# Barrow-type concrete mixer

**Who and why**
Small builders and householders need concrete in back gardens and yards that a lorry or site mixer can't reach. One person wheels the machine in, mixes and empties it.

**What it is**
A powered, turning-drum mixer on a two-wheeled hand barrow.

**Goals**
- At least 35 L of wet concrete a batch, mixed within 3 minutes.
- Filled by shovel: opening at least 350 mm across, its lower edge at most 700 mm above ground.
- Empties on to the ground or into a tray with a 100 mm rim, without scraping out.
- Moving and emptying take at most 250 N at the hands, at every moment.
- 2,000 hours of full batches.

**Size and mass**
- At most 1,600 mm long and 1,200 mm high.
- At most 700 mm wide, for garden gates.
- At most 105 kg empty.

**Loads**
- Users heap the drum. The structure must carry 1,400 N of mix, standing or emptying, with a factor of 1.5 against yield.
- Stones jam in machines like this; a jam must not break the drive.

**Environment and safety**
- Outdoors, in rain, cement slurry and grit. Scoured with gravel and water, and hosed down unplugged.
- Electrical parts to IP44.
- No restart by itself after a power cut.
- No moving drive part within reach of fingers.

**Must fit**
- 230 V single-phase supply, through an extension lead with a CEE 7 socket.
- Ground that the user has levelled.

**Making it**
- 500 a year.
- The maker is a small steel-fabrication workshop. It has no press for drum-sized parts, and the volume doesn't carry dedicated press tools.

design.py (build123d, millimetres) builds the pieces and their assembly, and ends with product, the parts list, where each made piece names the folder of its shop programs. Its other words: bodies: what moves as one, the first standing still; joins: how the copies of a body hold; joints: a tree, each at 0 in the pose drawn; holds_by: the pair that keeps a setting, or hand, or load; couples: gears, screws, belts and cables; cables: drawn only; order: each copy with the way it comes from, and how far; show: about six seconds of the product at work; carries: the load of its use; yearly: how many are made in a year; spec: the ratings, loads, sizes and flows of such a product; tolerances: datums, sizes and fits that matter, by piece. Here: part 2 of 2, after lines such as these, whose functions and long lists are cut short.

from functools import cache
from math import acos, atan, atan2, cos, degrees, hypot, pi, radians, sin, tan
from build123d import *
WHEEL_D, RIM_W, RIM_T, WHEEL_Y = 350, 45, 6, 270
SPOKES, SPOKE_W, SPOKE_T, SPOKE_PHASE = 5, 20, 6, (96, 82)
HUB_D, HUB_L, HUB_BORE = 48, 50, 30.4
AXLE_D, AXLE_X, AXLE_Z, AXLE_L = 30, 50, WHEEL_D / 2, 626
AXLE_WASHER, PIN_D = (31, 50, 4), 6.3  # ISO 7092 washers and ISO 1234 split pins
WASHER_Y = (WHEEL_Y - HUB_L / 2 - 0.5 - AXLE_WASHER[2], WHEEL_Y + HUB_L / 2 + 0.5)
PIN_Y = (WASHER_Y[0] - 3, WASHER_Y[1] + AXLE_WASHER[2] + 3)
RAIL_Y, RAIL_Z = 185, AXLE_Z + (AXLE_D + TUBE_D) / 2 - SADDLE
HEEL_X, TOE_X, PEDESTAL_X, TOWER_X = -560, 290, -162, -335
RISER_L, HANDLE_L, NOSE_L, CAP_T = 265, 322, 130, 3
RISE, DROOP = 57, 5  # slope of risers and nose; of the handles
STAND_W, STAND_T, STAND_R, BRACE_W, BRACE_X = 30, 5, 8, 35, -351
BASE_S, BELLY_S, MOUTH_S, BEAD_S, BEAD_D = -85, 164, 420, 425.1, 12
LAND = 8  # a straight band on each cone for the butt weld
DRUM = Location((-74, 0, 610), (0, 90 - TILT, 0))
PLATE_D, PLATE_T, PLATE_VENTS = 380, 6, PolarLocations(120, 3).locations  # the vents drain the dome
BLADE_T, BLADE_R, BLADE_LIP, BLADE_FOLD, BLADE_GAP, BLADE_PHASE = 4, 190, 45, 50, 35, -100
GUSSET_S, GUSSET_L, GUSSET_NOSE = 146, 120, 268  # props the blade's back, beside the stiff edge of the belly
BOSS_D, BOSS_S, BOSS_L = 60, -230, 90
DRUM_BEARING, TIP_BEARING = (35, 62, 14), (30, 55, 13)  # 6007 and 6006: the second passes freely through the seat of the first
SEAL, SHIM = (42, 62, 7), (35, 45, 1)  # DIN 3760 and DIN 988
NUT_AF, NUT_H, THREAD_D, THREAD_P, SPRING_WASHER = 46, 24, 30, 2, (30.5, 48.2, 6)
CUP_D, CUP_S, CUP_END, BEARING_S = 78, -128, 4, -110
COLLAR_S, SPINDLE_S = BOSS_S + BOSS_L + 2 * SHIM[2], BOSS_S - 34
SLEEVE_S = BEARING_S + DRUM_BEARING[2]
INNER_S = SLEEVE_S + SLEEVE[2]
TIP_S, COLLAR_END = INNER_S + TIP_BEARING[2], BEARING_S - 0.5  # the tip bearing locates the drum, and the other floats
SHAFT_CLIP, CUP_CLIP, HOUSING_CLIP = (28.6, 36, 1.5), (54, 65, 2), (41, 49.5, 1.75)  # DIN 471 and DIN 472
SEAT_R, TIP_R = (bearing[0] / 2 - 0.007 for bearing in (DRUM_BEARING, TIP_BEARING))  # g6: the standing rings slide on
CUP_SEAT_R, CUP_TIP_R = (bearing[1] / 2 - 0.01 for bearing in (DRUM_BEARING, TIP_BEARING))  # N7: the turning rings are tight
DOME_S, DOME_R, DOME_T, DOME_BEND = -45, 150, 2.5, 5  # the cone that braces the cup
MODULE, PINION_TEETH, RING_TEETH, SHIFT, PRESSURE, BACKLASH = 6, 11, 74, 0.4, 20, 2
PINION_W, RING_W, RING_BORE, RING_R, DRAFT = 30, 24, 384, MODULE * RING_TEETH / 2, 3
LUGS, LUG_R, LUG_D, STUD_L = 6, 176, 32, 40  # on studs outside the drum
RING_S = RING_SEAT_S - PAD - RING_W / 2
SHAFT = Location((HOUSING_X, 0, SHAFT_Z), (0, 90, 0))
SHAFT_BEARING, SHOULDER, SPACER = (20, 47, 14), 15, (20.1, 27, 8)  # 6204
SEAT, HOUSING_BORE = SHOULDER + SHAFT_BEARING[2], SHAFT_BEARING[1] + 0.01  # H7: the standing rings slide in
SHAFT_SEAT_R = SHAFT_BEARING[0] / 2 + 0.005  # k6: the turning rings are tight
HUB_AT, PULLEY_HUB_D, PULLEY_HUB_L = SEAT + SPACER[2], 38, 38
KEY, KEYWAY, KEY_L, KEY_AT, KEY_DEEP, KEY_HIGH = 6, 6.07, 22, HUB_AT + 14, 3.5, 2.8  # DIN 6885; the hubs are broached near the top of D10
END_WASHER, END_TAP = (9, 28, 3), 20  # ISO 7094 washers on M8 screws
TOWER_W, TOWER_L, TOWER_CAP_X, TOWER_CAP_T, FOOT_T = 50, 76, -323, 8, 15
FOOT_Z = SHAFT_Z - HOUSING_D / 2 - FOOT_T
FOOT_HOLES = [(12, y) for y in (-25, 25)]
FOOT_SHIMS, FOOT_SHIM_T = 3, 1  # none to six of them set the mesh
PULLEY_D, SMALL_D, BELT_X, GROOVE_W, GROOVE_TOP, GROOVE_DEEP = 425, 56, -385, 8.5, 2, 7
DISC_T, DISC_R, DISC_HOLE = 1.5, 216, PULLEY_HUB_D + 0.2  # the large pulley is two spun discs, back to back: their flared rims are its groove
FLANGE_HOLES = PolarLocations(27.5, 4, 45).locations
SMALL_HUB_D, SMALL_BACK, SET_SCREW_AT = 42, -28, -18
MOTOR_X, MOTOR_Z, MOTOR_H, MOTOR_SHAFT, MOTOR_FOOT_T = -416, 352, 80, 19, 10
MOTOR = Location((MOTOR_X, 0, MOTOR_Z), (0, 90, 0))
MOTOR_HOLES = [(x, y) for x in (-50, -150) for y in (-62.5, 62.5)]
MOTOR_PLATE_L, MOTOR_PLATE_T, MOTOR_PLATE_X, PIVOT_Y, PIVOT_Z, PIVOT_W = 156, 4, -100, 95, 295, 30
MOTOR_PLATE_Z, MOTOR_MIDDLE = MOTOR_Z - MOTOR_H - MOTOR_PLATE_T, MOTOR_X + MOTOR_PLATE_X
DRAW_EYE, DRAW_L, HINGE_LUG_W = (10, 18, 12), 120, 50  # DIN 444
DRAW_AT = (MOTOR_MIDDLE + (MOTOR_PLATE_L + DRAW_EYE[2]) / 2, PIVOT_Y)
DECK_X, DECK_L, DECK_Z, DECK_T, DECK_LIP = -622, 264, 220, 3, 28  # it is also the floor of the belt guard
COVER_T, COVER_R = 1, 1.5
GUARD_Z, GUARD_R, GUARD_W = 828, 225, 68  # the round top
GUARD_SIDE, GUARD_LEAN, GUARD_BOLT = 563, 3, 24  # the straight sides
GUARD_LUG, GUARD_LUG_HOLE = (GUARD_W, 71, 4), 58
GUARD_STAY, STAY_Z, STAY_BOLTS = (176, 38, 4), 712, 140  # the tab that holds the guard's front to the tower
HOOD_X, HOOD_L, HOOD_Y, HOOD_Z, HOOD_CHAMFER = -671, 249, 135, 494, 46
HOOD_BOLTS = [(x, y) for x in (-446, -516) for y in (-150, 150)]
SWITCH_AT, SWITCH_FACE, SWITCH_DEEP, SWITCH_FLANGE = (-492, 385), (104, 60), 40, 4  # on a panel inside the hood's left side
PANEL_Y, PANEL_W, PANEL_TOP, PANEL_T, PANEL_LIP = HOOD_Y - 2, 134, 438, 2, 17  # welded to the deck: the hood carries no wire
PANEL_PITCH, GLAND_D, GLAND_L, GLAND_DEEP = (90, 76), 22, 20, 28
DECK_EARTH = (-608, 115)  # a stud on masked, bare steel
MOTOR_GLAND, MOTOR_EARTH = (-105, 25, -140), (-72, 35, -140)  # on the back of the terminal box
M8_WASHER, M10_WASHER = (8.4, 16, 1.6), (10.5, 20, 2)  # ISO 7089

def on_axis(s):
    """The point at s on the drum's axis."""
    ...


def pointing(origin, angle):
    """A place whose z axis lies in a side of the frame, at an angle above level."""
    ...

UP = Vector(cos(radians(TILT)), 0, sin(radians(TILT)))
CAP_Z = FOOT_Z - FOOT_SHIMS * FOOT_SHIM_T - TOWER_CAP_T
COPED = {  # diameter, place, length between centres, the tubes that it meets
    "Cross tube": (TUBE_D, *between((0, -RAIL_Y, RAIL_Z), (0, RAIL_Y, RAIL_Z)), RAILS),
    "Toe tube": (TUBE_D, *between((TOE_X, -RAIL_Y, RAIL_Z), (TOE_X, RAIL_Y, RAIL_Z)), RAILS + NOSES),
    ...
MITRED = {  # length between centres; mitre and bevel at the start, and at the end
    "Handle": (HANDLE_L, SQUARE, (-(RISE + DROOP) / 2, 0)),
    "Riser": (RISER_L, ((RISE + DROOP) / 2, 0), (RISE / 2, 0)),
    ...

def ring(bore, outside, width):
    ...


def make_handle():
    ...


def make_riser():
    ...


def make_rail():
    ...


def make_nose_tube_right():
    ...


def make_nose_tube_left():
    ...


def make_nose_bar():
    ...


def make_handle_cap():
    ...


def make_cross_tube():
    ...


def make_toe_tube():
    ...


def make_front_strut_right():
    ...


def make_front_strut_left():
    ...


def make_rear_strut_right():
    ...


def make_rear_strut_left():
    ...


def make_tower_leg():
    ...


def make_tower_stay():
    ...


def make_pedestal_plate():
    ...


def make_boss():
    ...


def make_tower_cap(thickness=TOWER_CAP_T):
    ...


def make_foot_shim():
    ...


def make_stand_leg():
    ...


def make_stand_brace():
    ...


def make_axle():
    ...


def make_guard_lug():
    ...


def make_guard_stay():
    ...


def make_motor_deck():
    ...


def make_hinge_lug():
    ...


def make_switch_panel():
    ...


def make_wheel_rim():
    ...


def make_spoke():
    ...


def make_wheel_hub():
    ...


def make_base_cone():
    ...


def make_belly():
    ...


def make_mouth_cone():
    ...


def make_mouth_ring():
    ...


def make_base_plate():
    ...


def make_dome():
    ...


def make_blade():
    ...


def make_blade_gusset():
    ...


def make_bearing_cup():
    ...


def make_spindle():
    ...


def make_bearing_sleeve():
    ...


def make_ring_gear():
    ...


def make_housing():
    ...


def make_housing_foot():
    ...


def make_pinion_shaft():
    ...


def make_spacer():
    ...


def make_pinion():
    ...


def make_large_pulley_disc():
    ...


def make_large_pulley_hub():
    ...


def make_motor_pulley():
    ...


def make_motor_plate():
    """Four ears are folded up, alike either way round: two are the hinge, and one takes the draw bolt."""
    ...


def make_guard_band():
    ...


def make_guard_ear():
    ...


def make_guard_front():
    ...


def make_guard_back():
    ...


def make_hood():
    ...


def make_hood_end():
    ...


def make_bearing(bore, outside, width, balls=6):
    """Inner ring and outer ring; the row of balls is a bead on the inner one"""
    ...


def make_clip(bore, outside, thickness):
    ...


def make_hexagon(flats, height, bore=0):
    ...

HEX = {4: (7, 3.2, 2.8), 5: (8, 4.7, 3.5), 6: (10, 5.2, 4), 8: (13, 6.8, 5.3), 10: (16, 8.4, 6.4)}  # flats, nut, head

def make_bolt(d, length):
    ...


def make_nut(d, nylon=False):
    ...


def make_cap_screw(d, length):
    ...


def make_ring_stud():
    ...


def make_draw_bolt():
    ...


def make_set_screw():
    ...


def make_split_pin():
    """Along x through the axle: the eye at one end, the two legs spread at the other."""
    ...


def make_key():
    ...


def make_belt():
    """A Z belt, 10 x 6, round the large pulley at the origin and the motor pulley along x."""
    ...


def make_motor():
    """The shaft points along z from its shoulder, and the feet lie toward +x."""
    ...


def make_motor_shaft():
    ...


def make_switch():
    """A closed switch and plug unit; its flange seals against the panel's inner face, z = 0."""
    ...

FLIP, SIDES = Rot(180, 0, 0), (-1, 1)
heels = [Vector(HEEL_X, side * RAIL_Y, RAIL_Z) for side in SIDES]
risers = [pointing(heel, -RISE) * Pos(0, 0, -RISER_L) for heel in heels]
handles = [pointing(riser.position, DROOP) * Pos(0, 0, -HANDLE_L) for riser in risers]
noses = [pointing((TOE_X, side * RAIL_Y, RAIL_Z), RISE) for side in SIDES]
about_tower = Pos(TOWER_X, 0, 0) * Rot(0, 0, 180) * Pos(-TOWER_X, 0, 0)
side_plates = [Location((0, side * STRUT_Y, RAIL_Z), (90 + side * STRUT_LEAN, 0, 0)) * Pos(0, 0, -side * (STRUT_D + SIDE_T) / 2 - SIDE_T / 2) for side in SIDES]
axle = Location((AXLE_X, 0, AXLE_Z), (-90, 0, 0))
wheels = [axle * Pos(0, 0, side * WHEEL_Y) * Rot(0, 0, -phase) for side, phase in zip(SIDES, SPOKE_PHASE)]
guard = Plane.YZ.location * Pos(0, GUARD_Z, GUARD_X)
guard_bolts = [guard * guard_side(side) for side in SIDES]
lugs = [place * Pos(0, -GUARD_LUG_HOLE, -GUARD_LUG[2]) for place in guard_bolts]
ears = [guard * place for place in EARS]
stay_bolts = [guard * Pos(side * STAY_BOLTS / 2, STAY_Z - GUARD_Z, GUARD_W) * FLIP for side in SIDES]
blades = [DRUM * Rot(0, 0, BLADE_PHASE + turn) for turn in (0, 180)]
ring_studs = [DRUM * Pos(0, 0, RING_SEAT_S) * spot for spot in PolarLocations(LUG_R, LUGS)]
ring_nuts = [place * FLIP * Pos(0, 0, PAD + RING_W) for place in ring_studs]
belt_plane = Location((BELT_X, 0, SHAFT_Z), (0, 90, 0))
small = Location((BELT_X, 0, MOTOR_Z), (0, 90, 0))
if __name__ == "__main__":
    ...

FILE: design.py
    shaft_ends = [SHAFT * Pos(0, 0, HUB_AT + PINION_W), SHAFT * FLIP * Pos(0, 0, HUB_AT + PULLEY_HUB_L)]
    pivots = [Location((MOTOR_MIDDLE + end * MOTOR_PLATE_L / 2, side * PIVOT_Y, PIVOT_Z), (90, end * 90, 0)) for end, side in ((1, -1), (-1, -1), (1, 1))]
    under_deck = Pos(*DRAW_AT, DECK_Z - DECK_T) * FLIP

    motor_feet = [Pos(MOTOR_X + x, y, MOTOR_PLATE_Z) for x, y in MOTOR_HOLES]
    switch = Location((SWITCH_AT[0], PANEL_Y, SWITCH_AT[1]), (-90, 0, 0))
    panel_screws = [switch * spot for spot in GridLocations(*PANEL_PITCH, 2, 2)]
    earth = Pos(*DECK_EARTH, DECK_Z - DECK_T) * FLIP
    drum_inner, drum_outer = make_bearing(*DRUM_BEARING)
    tip_inner, tip_outer = make_bearing(*TIP_BEARING)
    shaft_inner, shaft_outer = make_bearing(*SHAFT_BEARING)

    assembly = Compound(children=[
        *[pointing(heel, 0) * make_rail() for heel in heels],  # Rail
        *[place * make_riser() for place in risers],  # Riser
        *[place * make_handle() for place in handles],  # Handle
        *[place * FLIP * make_handle_cap() for place in handles],  # Handle cap
        noses[0] * make_nose_tube_right(),  # Nose tube right-1
        noses[1] * make_nose_tube_left(),  # Nose tube left-1
        noses[0] * Location((0, 0, NOSE_L), (-90, 0, -90)) * make_nose_bar(),  # Nose bar-1
        *[Pos(x, 0, 0) * COPED["Cross tube"][1] * make_cross_tube() for x in (PEDESTAL_X, TOWER_X)],  # Cross tube
        COPED["Toe tube"][1] * make_toe_tube(),  # Toe tube-1
        COPED["Front strut right"][1] * make_front_strut_right(),  # Front strut right-1
        COPED["Front strut left"][1] * make_front_strut_left(),  # Front strut left-1
        COPED["Rear strut right"][1] * make_rear_strut_right(),  # Rear strut right-1
        COPED["Rear strut left"][1] * make_rear_strut_left(),  # Rear strut left-1
        *[place * make_pedestal_plate() for place in side_plates],  # Pedestal plate
        DRUM * Pos(0, 0, BOSS_S) * make_boss(),  # Boss-1
        *[turn * COPED["Tower leg"][1] * make_tower_leg() for turn in (Pos(), about_tower)],  # Tower leg
        COPED["Tower stay"][1] * make_tower_stay(),  # Tower stay-1
        Pos(TOWER_CAP_X, 0, CAP_Z) * make_tower_cap(),  # Tower cap-1
        *[Location((0, side * RAIL_Y, 0), (90, 0, 0)) * make_stand_leg() for side in SIDES],  # Stand leg
        Plane.YZ.offset(BRACE_X).location * make_stand_brace(),  # Stand brace-1
        axle * make_axle(),  # Axle-1
        *[place * make_guard_lug() for place in lugs],  # Guard lug
        guard * Pos(0, STAY_Z - GUARD_Z, GUARD_W + COVER_T) * make_guard_stay(),  # Guard stay-1
        Pos() * make_motor_deck(),  # Motor deck-1
        *[place * make_hinge_lug() for place in pivots[:2]],  # Hinge lug
        Pos(SWITCH_AT[0], PANEL_Y, SWITCH_AT[1]) * make_switch_panel(),  # Switch panel-1
        *[place * Pos(0, 0, -RIM_W / 2) * make_wheel_rim() for place in wheels],  # Wheel rim
        *[place * Pos(0, 0, -HUB_L / 2) * make_wheel_hub() for place in wheels],  # Wheel hub
        *[place * spot * make_spoke() for place in wheels for spot in PolarLocations(HUB_D / 2, SPOKES)],  # Spoke
        *[axle * turn * Pos(0, 0, y) * ring(*AXLE_WASHER) for y in WASHER_Y for turn in (FLIP, Pos())],  # Axle washer
        *[axle * Pos(0, 0, side * y) * make_split_pin() for y in PIN_Y for side in SIDES],  # Split pin
        DRUM * Pos(0, 0, BASE_S) * make_base_cone(),  # Base cone-1
        DRUM * Pos(0, 0, LAND) * make_belly(),  # Belly-1
        DRUM * Pos(0, 0, MOUTH_S) * FLIP * make_mouth_cone(),  # Mouth cone-1
        DRUM * Pos(0, 0, BEAD_S) * make_mouth_ring(),  # Mouth ring-1
        DRUM * Pos(0, 0, BASE_S - PLATE_T) * make_base_plate(),  # Base plate-1
        DRUM * Pos(0, 0, DOME_S) * FLIP * make_dome(),  # Dome-1
        DRUM * make_bearing_cup(),  # Bearing cup-1
        *[place * Rot(90, 0, 0) * Pos(0, 0, -BLADE_T / 2) * make_blade() for place in blades],  # Blade
        *[place * Pos(0, 0, GUSSET_S) * make_blade_gusset() for place in blades],  # Blade gusset

        DRUM * Location((0, 0, RING_S), (0, 0, 180)) * make_ring_gear(),  # Ring gear-1
        *[place * make_ring_stud() for place in ring_studs],  # Ring stud
        *[place * ring(*M8_WASHER) for place in ring_nuts],  # Ring washer
        *[place * Pos(0, 0, M8_WASHER[2]) * make_nut(8, True) for place in ring_nuts],  # Ring nut
        DRUM * make_spindle(),  # Spindle-1
        DRUM * Pos(0, 0, BEARING_S) * drum_inner,  # Drum bearing inner ring-1
        DRUM * Pos(0, 0, BEARING_S) * drum_outer,  # Drum bearing outer ring-1
        DRUM * Pos(0, 0, INNER_S) * tip_inner,  # Tip bearing inner ring-1

        DRUM * Pos(0, 0, INNER_S) * tip_outer,  # Tip bearing outer ring-1
        DRUM * Pos(0, 0, SLEEVE_S) * make_bearing_sleeve(),  # Bearing sleeve-1
        DRUM * Pos(0, 0, TIP_S + 0.05) * make_clip(*SHAFT_CLIP),  # Spindle circlip-1
        DRUM * Pos(0, 0, BEARING_S - CUP_CLIP[2] - 0.1) * make_clip(*CUP_CLIP),  # Cup circlip-1
        DRUM * Pos(0, 0, CUP_S + 2) * ring(*SEAL),  # Shaft seal-1
        *[DRUM * Pos(0, 0, COLLAR_S - k * SHIM[2]) * ring(*SHIM) for k in (1, 2)],  # Shim
        DRUM * Pos(0, 0, BOSS_S) * FLIP * make_clip(*SPRING_WASHER),  # Spring washer-1
        DRUM * Pos(0, 0, BOSS_S - SPRING_WASHER[2]) * FLIP * make_hexagon(NUT_AF, NUT_H, THREAD_D),  # Spindle nut-1
        SHAFT * make_housing(),  # Housing-1
        Pos(TOWER_CAP_X, 0, FOOT_Z) * make_housing_foot(),  # Housing foot-1
        *[Pos(TOWER_CAP_X, 0, CAP_Z + TOWER_CAP_T + k * FOOT_SHIM_T) * make_foot_shim() for k in range(FOOT_SHIMS)],  # Foot shim
        *[Pos(TOWER_CAP_X + x, y, CAP_Z) * FLIP * make_cap_screw(10, 25) for x, y in FOOT_HOLES],  # Foot screw, thread lock
        SHAFT * make_pinion_shaft(),  # Pinion shaft-1
        *[SHAFT * turn * Pos(0, 0, SHOULDER) * shaft_inner for turn in (Pos(), FLIP)],  # Shaft bearing inner ring
        *[SHAFT * turn * Pos(0, 0, SHOULDER) * shaft_outer for turn in (Pos(), FLIP)],  # Shaft bearing outer ring
        *[SHAFT * turn * Pos(0, 0, SEAT + 0.15) * make_clip(*HOUSING_CLIP) for turn in (Pos(), FLIP)],  # Housing circlip
        *[SHAFT * turn * Pos(0, 0, SEAT) * make_spacer() for turn in (Pos(), FLIP)],  # Spacer
        *[SHAFT * turn * Pos(SHAFT_BEARING[0] / 2 - KEY_DEEP, 0, KEY_AT) * make_key() for turn in (Pos(), FLIP)],  # Key
        SHAFT * Pos(0, 0, HUB_AT) * make_pinion(),  # Pinion-1
        belt_plane * make_large_pulley_hub(),  # Large pulley hub-1
        *[belt_plane * turn * make_large_pulley_disc() for turn in (Pos(), FLIP)],  # Large pulley disc
        *[belt_plane * spot * FLIP * Pos(0, 0, DISC_T) * make_bolt(6, 12) for spot in FLANGE_HOLES],  # Pulley screw, thread lock
        *[place * ring(*END_WASHER) for place in shaft_ends],  # End washer
        *[place * Pos(0, 0, END_WASHER[2]) * make_bolt(8, 20) for place in shaft_ends],  # End screw, thread lock
        belt_plane * make_belt(),  # Belt-1
        MOTOR * make_motor(),  # Motor-1
        MOTOR * make_motor_shaft(),  # Motor shaft-1
        small * make_motor_pulley(),  # Motor pulley-1
        small * Location((MOTOR_SHAFT / 2 - KEY_DEEP + KEY + 8, 0, SET_SCREW_AT), (0, 90, 0)) * make_set_screw(),  # Set screw, thread lock-1
        Pos(MOTOR_MIDDLE, 0, MOTOR_PLATE_Z) * make_motor_plate(),  # Motor plate-1
        *[place * FLIP * make_bolt(8, 30) for place in motor_feet],  # Motor bolt
        *[place * Pos(0, 0, MOTOR_PLATE_T + MOTOR_FOOT_T) * ring(*M8_WASHER) for place in motor_feet],  # Motor washer
        *[place * Pos(0, 0, MOTOR_PLATE_T + MOTOR_FOOT_T + M8_WASHER[2]) * make_nut(8, True) for place in motor_feet],  # Motor nut
        *[place * Pos(0, 0, grip) * make_bolt(10, 30) for place, grip in zip(pivots, (MOTOR_PLATE_T, MOTOR_PLATE_T, DRAW_EYE[2]))],  # Pivot bolt
        *[place * FLIP * Pos(0, 0, MOTOR_PLATE_T) * make_nut(10, True) for place in pivots],  # Lock nut
        Pos(*DRAW_AT, PIVOT_Z) * make_draw_bolt(),  # Draw bolt-1
        under_deck * ring(*M10_WASHER),  # Draw washer-1
        under_deck * Pos(0, 0, M10_WASHER[2]) * make_nut(10, True),  # Draw nut-1
        guard * make_guard_band(),  # Guard band-1
        guard * Pos(0, 0, GUARD_W) * make_guard_front(),  # Guard front-1
        guard * Pos(0, 0, -COVER_T) * make_guard_back(),  # Guard back-1
        *[place * make_guard_ear() for place in ears],  # Guard ear
        *[place * FLIP * Pos(0, 0, COVER_T) * make_bolt(6, 10) for place in ears],  # Back screw, thread lock
        *[place * make_bolt(6, 16) for place in stay_bolts],  # Stay bolt
        Pos() * make_hood(),  # Hood-1
        Plane.YZ.offset(HOOD_X - COVER_T).location * make_hood_end(),  # Hood end-1
        *[place * Pos(0, 0, COVER_T) * make_bolt(6, 16) for place in guard_bolts + [Pos(x, y, DECK_Z) for x, y in HOOD_BOLTS]],  # Cover bolt
        *[place * FLIP * Pos(0, 0, GUARD_LUG[2]) * make_nut(6, True) for place in guard_bolts],  # Cover nut
        *[Pos(x, y, DECK_Z - DECK_T) * FLIP * make_nut(6, True) for x, y in HOOD_BOLTS],  # Cover nut
        *[place * FLIP * Pos(0, 0, COVER_T + GUARD_STAY[2]) * make_nut(6, True) for place in stay_bolts],  # Cover nut
        switch * Pos(0, 0, -PANEL_T) * make_switch(),  # Switch-1
        *[place * make_bolt(4, 12) for place in panel_screws],  # Panel screw
        *[place * FLIP * Pos(0, 0, PANEL_T + SWITCH_FLANGE) * make_nut(4, True) for place in panel_screws],  # Panel nut
        earth * make_bolt(5, 16),  # Earth stud-1
        *[earth * FLIP * Pos(0, 0, DECK_T + k * HEX[5][1]) * make_nut(5) for k in (0, 1)],  # Earth nut
    ])

ORANGE, BLACK, STEEL = "#ee7410 paint", "#1d1a18 paint", "mild steel S235"


def made(names, material=STEEL, finish=ORANGE):
    return {name: {"folder": name.lower().replace(" ", "_"), "material": material, "finish": finish} for name in names}


def bought(name, finish="zinc steel", material="steel C45", **more):
    return {"bought": name, "finish": finish, "material": material, **more}


def thread(d, pitch, start, end, male=False):
    return {"male": male, "d": d, "pitch": pitch, "from": start, "to": end}


def copies(name, *numbers):
    return [f"{name}-{k}" for k in numbers or (1,)]


def put(names, way, travel=60, **more):
    return {"put": [names] if isinstance(names, str) else names, "from": list(way), "travel": travel, **more}


def first(name):
    return {"put": [name]}


def cable(d, finish, *points):
    return {"d": d, "finish": finish, "through": [["frame", at, way] for at, way in points]}


def welds(name, *others):
    return [[name, other, "weld"] for other in others]


X, Y, Z = Vector(1, 0, 0), Vector(0, 1, 0), Vector(0, 0, 1)
PAIR, FOUR, SIX = (1, 2), range(1, 5), range(1, 7)
OUTWARD = {1: -Y, 2: Y}
STRUTS = {"Front strut right": "Cross tube-1", "Front strut left": "Cross tube-1", "Rear strut right": "Cross tube-2", "Rear strut left": "Cross tube-2"}
HANDS = {1: "right", 2: "left"}  # as the user stands at the handles
SPOKES_OF = {k: copies("Spoke", *range((k - 1) * SPOKES + 1, k * SPOKES + 1)) for k in PAIR}


def along(name):
    return Axis.Z.located(COPED[name][1]).direction


def slanted(angle):
    return X.rotate(Axis.Y, -angle)


pieces = {
    **made([*(name for name in MITRED if name != "Rail"), *COPED, "Handle cap", "Pedestal plate", "Boss", "Tower cap", "Stand leg", "Stand brace"]),
    **made(["Guard lug", "Guard stay", "Guard ear", "Motor deck", "Hinge lug", "Switch panel", "Motor plate", "Housing", "Housing foot"]),
    **made(["Base cone", "Belly", "Mouth cone", "Mouth ring", "Base plate", "Dome", "Blade", "Blade gusset", "Bearing cup", "Axle"]),
    **made(["Rail", "Front strut right", "Front strut left"], "structural steel S355"),
    **made(["Wheel rim", "Spoke", "Wheel hub"], finish=BLACK),
    **made(["Guard band", "Guard front", "Guard back", "Hood", "Hood end", "Large pulley disc"], "steel DC01"),
    **made(["Foot shim"], "galvanised steel DX51D", "zinc steel"),
    **made(["Spindle", "Pinion shaft"], "steel C45", "blackened steel"),
    **made(["Bearing sleeve", "Spacer", "Motor pulley", "Large pulley hub"], finish="blackened steel"),
    **made(["Pinion"], "steel C45"),
    **made(["Ring gear"], "cast iron"),
    "Axle washer": bought("plain washer ISO 7092 30", BLACK),
    "Split pin": bought("split pin ISO 1234 6.3 x 40", BLACK, STEEL, set=True),
    "Ring stud": bought("weld stud ISO 13918 RD M8 x 40", ORANGE, STEEL, threads=[thread(8, 1.25, [0, 0, -4], [0, 0, -STUD_L], male=True)]),
    "Ring washer": {"bought": "ISO7089 M8"},
    "Ring nut": {"bought": "ISO7040 M8"},
    "Drum bearing inner ring": bought("sealed ball bearing 6007-2RS C3", "steel", "bearing steel 100Cr6"),
    "Drum bearing outer ring": bought("sealed ball bearing 6007-2RS C3", "steel", "bearing steel 100Cr6"),
    "Tip bearing inner ring": bought("sealed ball bearing 6006-2RS C3", "steel", "bearing steel 100Cr6"),
    "Tip bearing outer ring": bought("sealed ball bearing 6006-2RS C3", "steel", "bearing steel 100Cr6"),
    "Spindle circlip": bought("circlip DIN 471 30 x 1.5", "blackened steel", "spring steel", flexible=True),
    "Cup circlip": bought("circlip DIN 472 62 x 2", "blackened steel", "spring steel", flexible=True),
    "Housing circlip": bought("circlip DIN 472 47 x 1.75", "blackened steel", "spring steel", flexible=True),
    "Shaft seal": bought("shaft seal DIN 3760 42 x 62 x 7", "black rubber", "rubber NBR"),  # its rim is sold oversize and its lip undersize; drawn as fitted
    "Shim": bought("shim DIN 988 35 x 45 x 1", "steel"),
    "Spring washer": bought("spring washer DIN 127 B30", ORANGE, "spring steel"),  # drawn pressed flat
    "Spindle nut": bought("hexagon nut ISO 8673 M30x2", ORANGE, threads=[thread(THREAD_D, THREAD_P, [0, 0, 0], [0, 0, NUT_H])]),
    "Foot screw, thread lock": {"bought": "ISO4762 M10x25", "finish": ORANGE},
    "Shaft bearing inner ring": bought("sealed ball bearing 6204-2RS C3", "steel", "bearing steel 100Cr6"),
    "Shaft bearing outer ring": bought("sealed ball bearing 6204-2RS C3", "steel", "bearing steel 100Cr6"),
    "Key": bought("parallel key DIN 6885 A 6 x 6 x 22", "steel"),
    "End washer": bought("plain washer ISO 7094 8", ORANGE),
    "End screw, thread lock": {"bought": "ISO4017 M8x20", "finish": ORANGE},
    "Pulley screw, thread lock": {"bought": "ISO4017 M6x12"},
    "Belt": bought("cogged V-belt ZX 67, 10 x 6 x 1722", "black rubber", "rubber CR", grams=110),
    "Motor": bought("induction motor IEC 80 B3 230 V 550 W 1400 rpm IP54 with capacitor and thermal cut-out", "#4a6a8a paint", "aluminium A380", grams=9500),
    "Motor shaft": bought("induction motor IEC 80 B3 230 V 550 W 1400 rpm IP54 with capacitor and thermal cut-out", "steel"),
    "Set screw, thread lock": {"bought": "ISO4026 M6x8"},
    "Motor bolt": {"bought": "ISO4017 M8x30"},
    "Motor washer": {"bought": "ISO7089 M8"},
    "Motor nut": {"bought": "ISO7040 M8"},
    "Draw bolt": bought("eye bolt DIN 444 LB M10 x 120", threads=[thread(10, 1.5, [0, 0, -15], [0, 0, -DRAW_L], male=True)]),
    "Draw washer": {"bought": "ISO7089 M10"},
    "Draw nut": {"bought": "ISO7040 M10"},
    "Pivot bolt": {"bought": "ISO4017 M10x30"},
    "Lock nut": {"bought": "ISO7040 M10"},
    "Cover bolt": {"bought": "ISO4017 M6x16", "finish": ORANGE},
    "Stay bolt": {"bought": "ISO4017 M6x16", "finish": ORANGE},
    "Back screw, thread lock": {"bought": "ISO4017 M6x10", "finish": ORANGE},
    "Cover nut": {"bought": "ISO7040 M6"},
    "Switch": bought("closed switch and plug unit 230 V 16 A IP54: CEE 7 mains inlet, two-pole no-volt release, overload breaker, gasket, M20 gland", "black plastic", "PA6-GF30 V0", grams=280),
    "Panel screw": {"bought": "ISO4017 M4x12", "finish": "stainless"},
    "Panel nut": {"bought": "ISO10511 M4", "finish": "stainless"},
    "Earth stud": {"bought": "ISO4017 M5x16", "finish": "stainless"},
    "Earth nut": {"bought": "ISO4032 M5", "finish": "stainless"},
}
pieces["Spindle"]["threads"] = [thread(THREAD_D, THREAD_P, [0, 0, SPINDLE_S], [0, 0, BOSS_S - 1], male=True)]

joins = [  # the welds are MIG, but the ring's studs are arc-stud welded and the pulley's discs spot welded on two circles, the outer 10 inside the groove's root
    *[join for k in PAIR for join in (
        *welds(f"Rail-{k}", *copies("Cross tube", *PAIR), "Toe tube-1", f"Riser-{k}", f"Nose tube {HANDS[k]}-1", "Axle-1", f"Stand leg-{k}", f"Tower leg-{k}", f"Guard lug-{k}", "Motor deck-1"),
        *welds(f"Handle-{k}", f"Riser-{k}", f"Handle cap-{k}"),
        *welds(f"Nose tube {HANDS[k]}-1", "Nose bar-1"),
        *welds(f"Stand leg-{k}", "Stand brace-1"),
        *welds(f"Tower leg-{k}", "Tower cap-1", "Guard stay-1"),
        *welds(f"Pedestal plate-{k}", f"Front strut {HANDS[k]}-1", f"Rear strut {HANDS[k]}-1"),
        *welds(f"Blade-{k}", "Belly-1", "Mouth cone-1"),
        *welds(f"Blade gusset-{k}", "Belly-1", f"Blade-{k}"),
        *welds(f"Wheel hub-{k}", *SPOKES_OF[k]),
        *welds(f"Wheel rim-{k}", *SPOKES_OF[k]),
        [f"Shaft bearing inner ring-{k}", "Pinion shaft-1", "press"],
        [f"Housing circlip-{k}", "Housing-1", "snap"],
    )],
    *[join for name, tube in STRUTS.items() for join in welds(f"{name}-1", tube, "Boss-1")],
    *welds("Tower stay-1", "Boss-1", "Tower cap-1"),
    *welds("Stand brace-1", "Cross tube-2"),
    *welds("Base plate-1", "Base cone-1", "Bearing cup-1", "Dome-1", *copies("Ring stud", *SIX)),  # the base cone's lap is welded along both edges
    *welds("Dome-1", "Bearing cup-1"),
    *welds("Belly-1", "Base cone-1", "Mouth cone-1"),
    *welds("Mouth cone-1", "Mouth ring-1"),
    *welds("Housing-1", "Housing foot-1"),
    *welds("Motor deck-1", "Switch panel-1", *copies("Hinge lug", *PAIR)),
    *welds("Large pulley disc-1", "Large pulley disc-2"),
    *welds("Guard band-1", "Guard front-1", *copies("Guard ear", *SIX)),
    *welds("Hood-1", "Hood end-1"),
    ["Drum bearing outer ring-1", "Bearing cup-1", "press"],
    ["Tip bearing outer ring-1", "Bearing cup-1", "press"],
    ["Spindle circlip-1", "Spindle-1", "snap"],
    ["Cup circlip-1", "Bearing cup-1", "snap"],
    ["Shaft seal-1", "Bearing cup-1", "press"],
]

frame_steps = [
    first("Rail-1"),
    put(["Toe tube-1", *copies("Cross tube", *PAIR)], Y), put("Rail-2", Y), put("Motor deck-1", Z),
    put(["Switch panel-1", *copies("Hinge lug", *PAIR)], Z),
    put(copies("Riser", *PAIR), slanted(180 - RISE)), put(copies("Handle", *PAIR), -X), put(copies("Handle cap", *PAIR), -X),
    put(["Nose tube right-1", "Nose tube left-1"], slanted(RISE)), put("Nose bar-1", slanted(RISE)),
    put("Axle-1", -Z), put("Stand brace-1", -Z), put(copies("Stand leg", *PAIR), -Z),
    *[put(f"{name}-1", along(name)) for name in STRUTS],
    put("Boss-1", UP, 150), put("Tower stay-1", along("Tower stay")),
    *[put(f"Pedestal plate-{k}", OUTWARD[k]) for k in PAIR],
    put(copies("Tower leg", *PAIR), Z), put("Tower cap-1", Z), put(copies("Guard lug", *PAIR), Z), put("Guard stay-1", -X),
]
wheel_steps = [step for k in PAIR for step in (
    {"group": f"wheel {k}", "steps": [first(f"Wheel hub-{k}"), put(SPOKES_OF[k], OUTWARD[k]), put(f"Wheel rim-{k}", OUTWARD[k])]},
    put(f"Split pin-{k}", -X), put(f"Axle washer-{k}", OUTWARD[k], 90), put(f"@wheel {k}", OUTWARD[k], 90),
    put(f"Axle washer-{k + 2}", OUTWARD[k]), put(f"Split pin-{k + 2}", -X),
)]
spindle_steps = [
    first("Spindle-1"),
    put(["Drum bearing inner ring-1", "Drum bearing outer ring-1"], UP, 120), put("Bearing sleeve-1", UP, 120),
    put(["Tip bearing inner ring-1", "Tip bearing outer ring-1"], UP), put("Spindle circlip-1", UP),
]
shell_steps = [
    first("Base plate-1"),
    put("Bearing cup-1", UP), put("Base cone-1", UP, 120), put("Dome-1", UP, 120), put("Belly-1", UP), put(copies("Blade", *PAIR), UP, 160),
    put(copies("Blade gusset", *PAIR), UP, 130), put("Mouth cone-1", UP, 150), put("Mouth ring-1", UP),
    put(copies("Ring stud", *SIX), -UP), put("Ring gear-1", -UP), put(copies("Ring washer", *SIX), -UP, 20), put(copies("Ring nut", *SIX), -UP, 20),
]
drum_steps = [
    *shell_steps, {"group": "spindle", "steps": spindle_steps}, put("@spindle", -UP, 140),
    put("Cup circlip-1", -UP, 170), put("Shaft seal-1", -UP, 150), put("Shim-1", -UP, 140), put("Shim-2", -UP, 140),
]
shaft_steps = [first("Pinion shaft-1"), *[put([f"Shaft bearing inner ring-{k}", f"Shaft bearing outer ring-{k}"], way, 80) for k, way in zip(PAIR, (X, -X))]]
hub_steps = [
    put("Spacer-1", X, 70), put("Spacer-2", -X, 70), put(copies("Key", *PAIR), -Z, 15),
    put("Pinion-1", X), put("End washer-1", X), put("End screw, thread lock-1", X, 30),
]
head_steps = [
    first("Housing-1"), put("Housing foot-1", -Z), put("Housing circlip-1", X),
    {"group": "shaft", "steps": shaft_steps}, put("@shaft", -X, 120), put("Housing circlip-2", -X, 70), *hub_steps,
]
guard_steps = [
    {"group": "guard", "steps": [first("Guard band-1"), put("Guard front-1", X), put(copies("Guard ear", *SIX), -X)]}, {"put": ["@guard"], "path": [-70 * X, 840 * Z]},
    *[step for k, out in ((1, -Y.rotate(Axis.X, GUARD_LEAN)), (2, Y.rotate(Axis.X, -GUARD_LEAN))) for step in (
        put(f"Cover bolt-{k}", out, 20), {"put": [f"Cover nut-{k}"], "path": [-14 * out, -60 * X, 200 * Z]},
        put(f"Stay bolt-{k}", -X, 90), {"put": [f"Cover nut-{k + 6}"], "path": [14 * X, 200 * OUTWARD[k]]},
    )],
]
pulley_steps = [
    {"group": "pulley", "steps": [first("Large pulley disc-1"), put("Large pulley disc-2", -X), put("Large pulley hub-1", X), put(copies("Pulley screw, thread lock", *FOUR), -X, 20)]},
    put("@pulley", -X, 70), put("End washer-2", -X), put("End screw, thread lock-2", -X, 50),
]
motor_steps = [
    {"put": ["Motor-1", "Motor shaft-1"]},
    put("Motor plate-1", -Z), put(copies("Motor bolt", *FOUR), -Z, 35), put(copies("Motor washer", *FOUR), Z, 18), put(copies("Motor nut", *FOUR), Z, 16),
    put("Motor pulley-1", X), put("Set screw, thread lock-1", -Z, 20),
]

order = [
    *frame_steps, *wheel_steps,
    {"group": "drum", "steps": drum_steps}, put("@drum", UP, 150), put("Spring washer-1", -UP, 40), put("Spindle nut-1", -UP, 35),
    *[put(f"Foot shim-{k + 1}", Z) for k in range(FOOT_SHIMS)],
    {"group": "head", "steps": head_steps}, put("@head", Z, 80), *[{"put": [f"Foot screw, thread lock-{k}"], "path": [-30 * Z, 300 * OUTWARD[k]]} for k in PAIR],
    *guard_steps, *pulley_steps,
    put("Switch-1", -Y), put(copies("Panel screw", *FOUR), Y, 20), put(copies("Panel nut", *FOUR), -Y),
    put("Earth stud-1", -Z, 20), put("Earth nut-1", Z), put("Earth nut-2", Z),
    {"group": "motor", "steps": motor_steps}, {"put": ["@motor"], "path": [44 * Z, -135 * X, 300 * Z]},
    put("Draw bolt-1", Z, 90), put("Pivot bolt-2", -X, 35), put("Lock nut-2", X, 25),
    *[step for k, side in ((1, -Y), (3, Y)) for step in (
        {"put": [f"Pivot bolt-{k}"], "path": [35 * X, 55 * side, -200 * X, 200 * Z]}, {"put": [f"Lock nut-{k}"], "path": [-25 * X, 30 * Z, -110 * X, 60 * side, 200 * Z]},
    )],
    {"put": ["Belt-1"], "in_place": "wound"},  # laid on with the motor swung up, which is then drawn down
    put("Draw washer-1", -Z), put("Draw nut-1", -Z),
    put("Guard back-1", Z, 840), put(copies("Back screw, thread lock", *SIX), -X, 20),
    {"group": "hood", "steps": [first("Hood-1"), put("Hood end-1", -X)]}, put("@hood", -X, 260),
    put(copies("Cover bolt", 3, 4, 5, 6), Z, 20), put(copies("Cover nut", 3, 4, 5, 6), -Z, 15),
]


def named(steps):
    return [copy for step in steps for copy in (named(step["steps"]) if "group" in step else step["put"]) if copy[0] != "@"]

bodies = {  # the barrow tips on its wheels, so a wheel stands still
    **{f"{HANDS[k]} wheel": [f"Wheel rim-{k}", f"Wheel hub-{k}", *SPOKES_OF[k]] for k in PAIR},
    "drum": [*named(shell_steps), "Cup circlip-1", "Shaft seal-1", "Drum bearing outer ring-1", "Bearing sleeve-1", "Tip bearing outer ring-1"],
    "pinion": ["Pinion shaft-1", *copies("Shaft bearing inner ring", *PAIR), *named(hub_steps + pulley_steps)],
    "rotor": ["Motor shaft-1", "Motor pulley-1", "Set screw, thread lock-1"],
}
bodies["frame"] = [copy for copy in named(order) if not any(copy in body for body in bodies.values())]

REDUCTION, TOE_DOWN = PULLEY_D / SMALL_D * RING_TEETH / PINION_TEETH, 47  # 51:1 gives 27 rpm; the tip at which the toe meets the ground
OUTLET = Vector(SWITCH_AT[0] - SWITCH_FACE[0] / 2 - GLAND_L, PANEL_Y - PANEL_T - GLAND_DEEP, SWITCH_AT[1])
TERMINALS, EARTH = (MOTOR * Pos(MOTOR_GLAND)).position - GLAND_L * X, (MOTOR * Pos(MOTOR_EARTH)).position - 5 * X
DECK_STUD = Vector(*DECK_EARTH, DECK_Z - DECK_T + 16)
cables = [  # H07RN-F 3G1.5 from gland to gland carries live, neutral and earth; the frame is bonded to the motor
    cable(9.5, "black rubber", (OUTLET, -X), ((OUTLET + TERMINALS) / 2 + Vector(-65, 5, 10), TERMINALS - OUTLET), (TERMINALS, X)),
    cable(3, "green plastic", (EARTH, -X), (EARTH + Vector(-20, 40, -20), Y - Z), (DECK_STUD + Vector(-10, -12, 90), -Z), (DECK_STUD, -Z)),
]


def seats(band, *spots):
    """Round seats, each by a radius and a height on it."""
    return {"features": [{"at": [0, r, z], "size": band, "ra": 0.8} for r, z in spots]}


tolerances = {  # the bearing seats are drawn to the middle of their bands
    "Bearing cup": seats("JS7", (CUP_SEAT_R, BEARING_S + 5), (CUP_TIP_R, INNER_S + 5)),
    "Spindle": seats("js6", (SEAT_R, BEARING_S + 5), (TIP_R, INNER_S + 5)),
    "Housing": seats("JS7", (HOUSING_BORE / 2, 0)),
    "Pinion shaft": seats("js6", *[(SHAFT_SEAT_R, side * (SHOULDER + 5)) for side in (-1, 1)]),
}

product = {
    "name": "Barrow-type concrete mixer",
    "yearly": 500,
    "pieces": pieces,
    "bodies": bodies,
    "joins": joins,
    "joints": [
        # past TOE_DOWN the barrow rolls over its toe and the wheels lift, until the nose lies flat; here all of it turns about the axle
        {"name": "tip", "type": "hinge", "on": "right wheel", "moves": "frame", "at": [AXLE_X, -WHEEL_Y, AXLE_Z], "axis": Y, "range": [0, RISE], "holds_by": "hand"},
        {"name": "left wheel", "type": "hinge", "on": "frame", "moves": "left wheel", "at": [AXLE_X, WHEEL_Y, AXLE_Z], "axis": Y},
        {"name": "motor", "type": "hinge", "on": "frame", "moves": "rotor", "at": MOTOR.position, "axis": X},
        {"name": "pinion", "type": "hinge", "on": "frame", "moves": "pinion", "at": SHAFT.position, "axis": X},
        {"name": "drum", "type": "hinge", "on": "frame", "moves": "drum", "at": on_axis(BEARING_S), "axis": UP},
    ],
    "couples": [
        {"follows": "pinion", "drive": "motor", "between": ["Large pulley disc-1", "Motor pulley-1"], "belt": "Belt-1"},
        {"follows": "drum", "drive": "pinion", "ratio": -PINION_TEETH / RING_TEETH, "between": ["Ring gear-1", "Pinion-1"]},
    ],
    "cables": cables,
    "order": order,
    "tolerances": tolerances,
    "show": [{"move": {"motor": turns * 360 * REDUCTION, "tip": tip, "left wheel": -tip}, "seconds": seconds, "steady": True}
             for turns, tip, seconds in ((1, 0, 2.2), (1.75, TOE_DOWN, 1.65), (2.25, TOE_DOWN, 1.1), (3, 0, 1.65))],
    "carries": [{"on": ["Belly-1"], "newtons": 1400}],  # the strength of spindle and frame, for a drum heaped at rest; the batch that it mixes is 40 L, level with the lip
    "spec": {
        "volts": 230, "watts": 550, "ip": 44, "use": "outdoor, wet", "rpm": 1400, "size": [1430, AXLE_L, 1055], "grams": 95000,
        "work": [{"drive": "motor", "by": "motor", "out": "drum", "travel": 360 / REDUCTION, "newtons": 120000, "rated": 3750}],
        "loads": [{"joint": "drum", "newton_metres": 120}, *[{"on": handle, "newtons": 200, "way": Z} for handle in copies("Handle", *PAIR)]],
    },
}
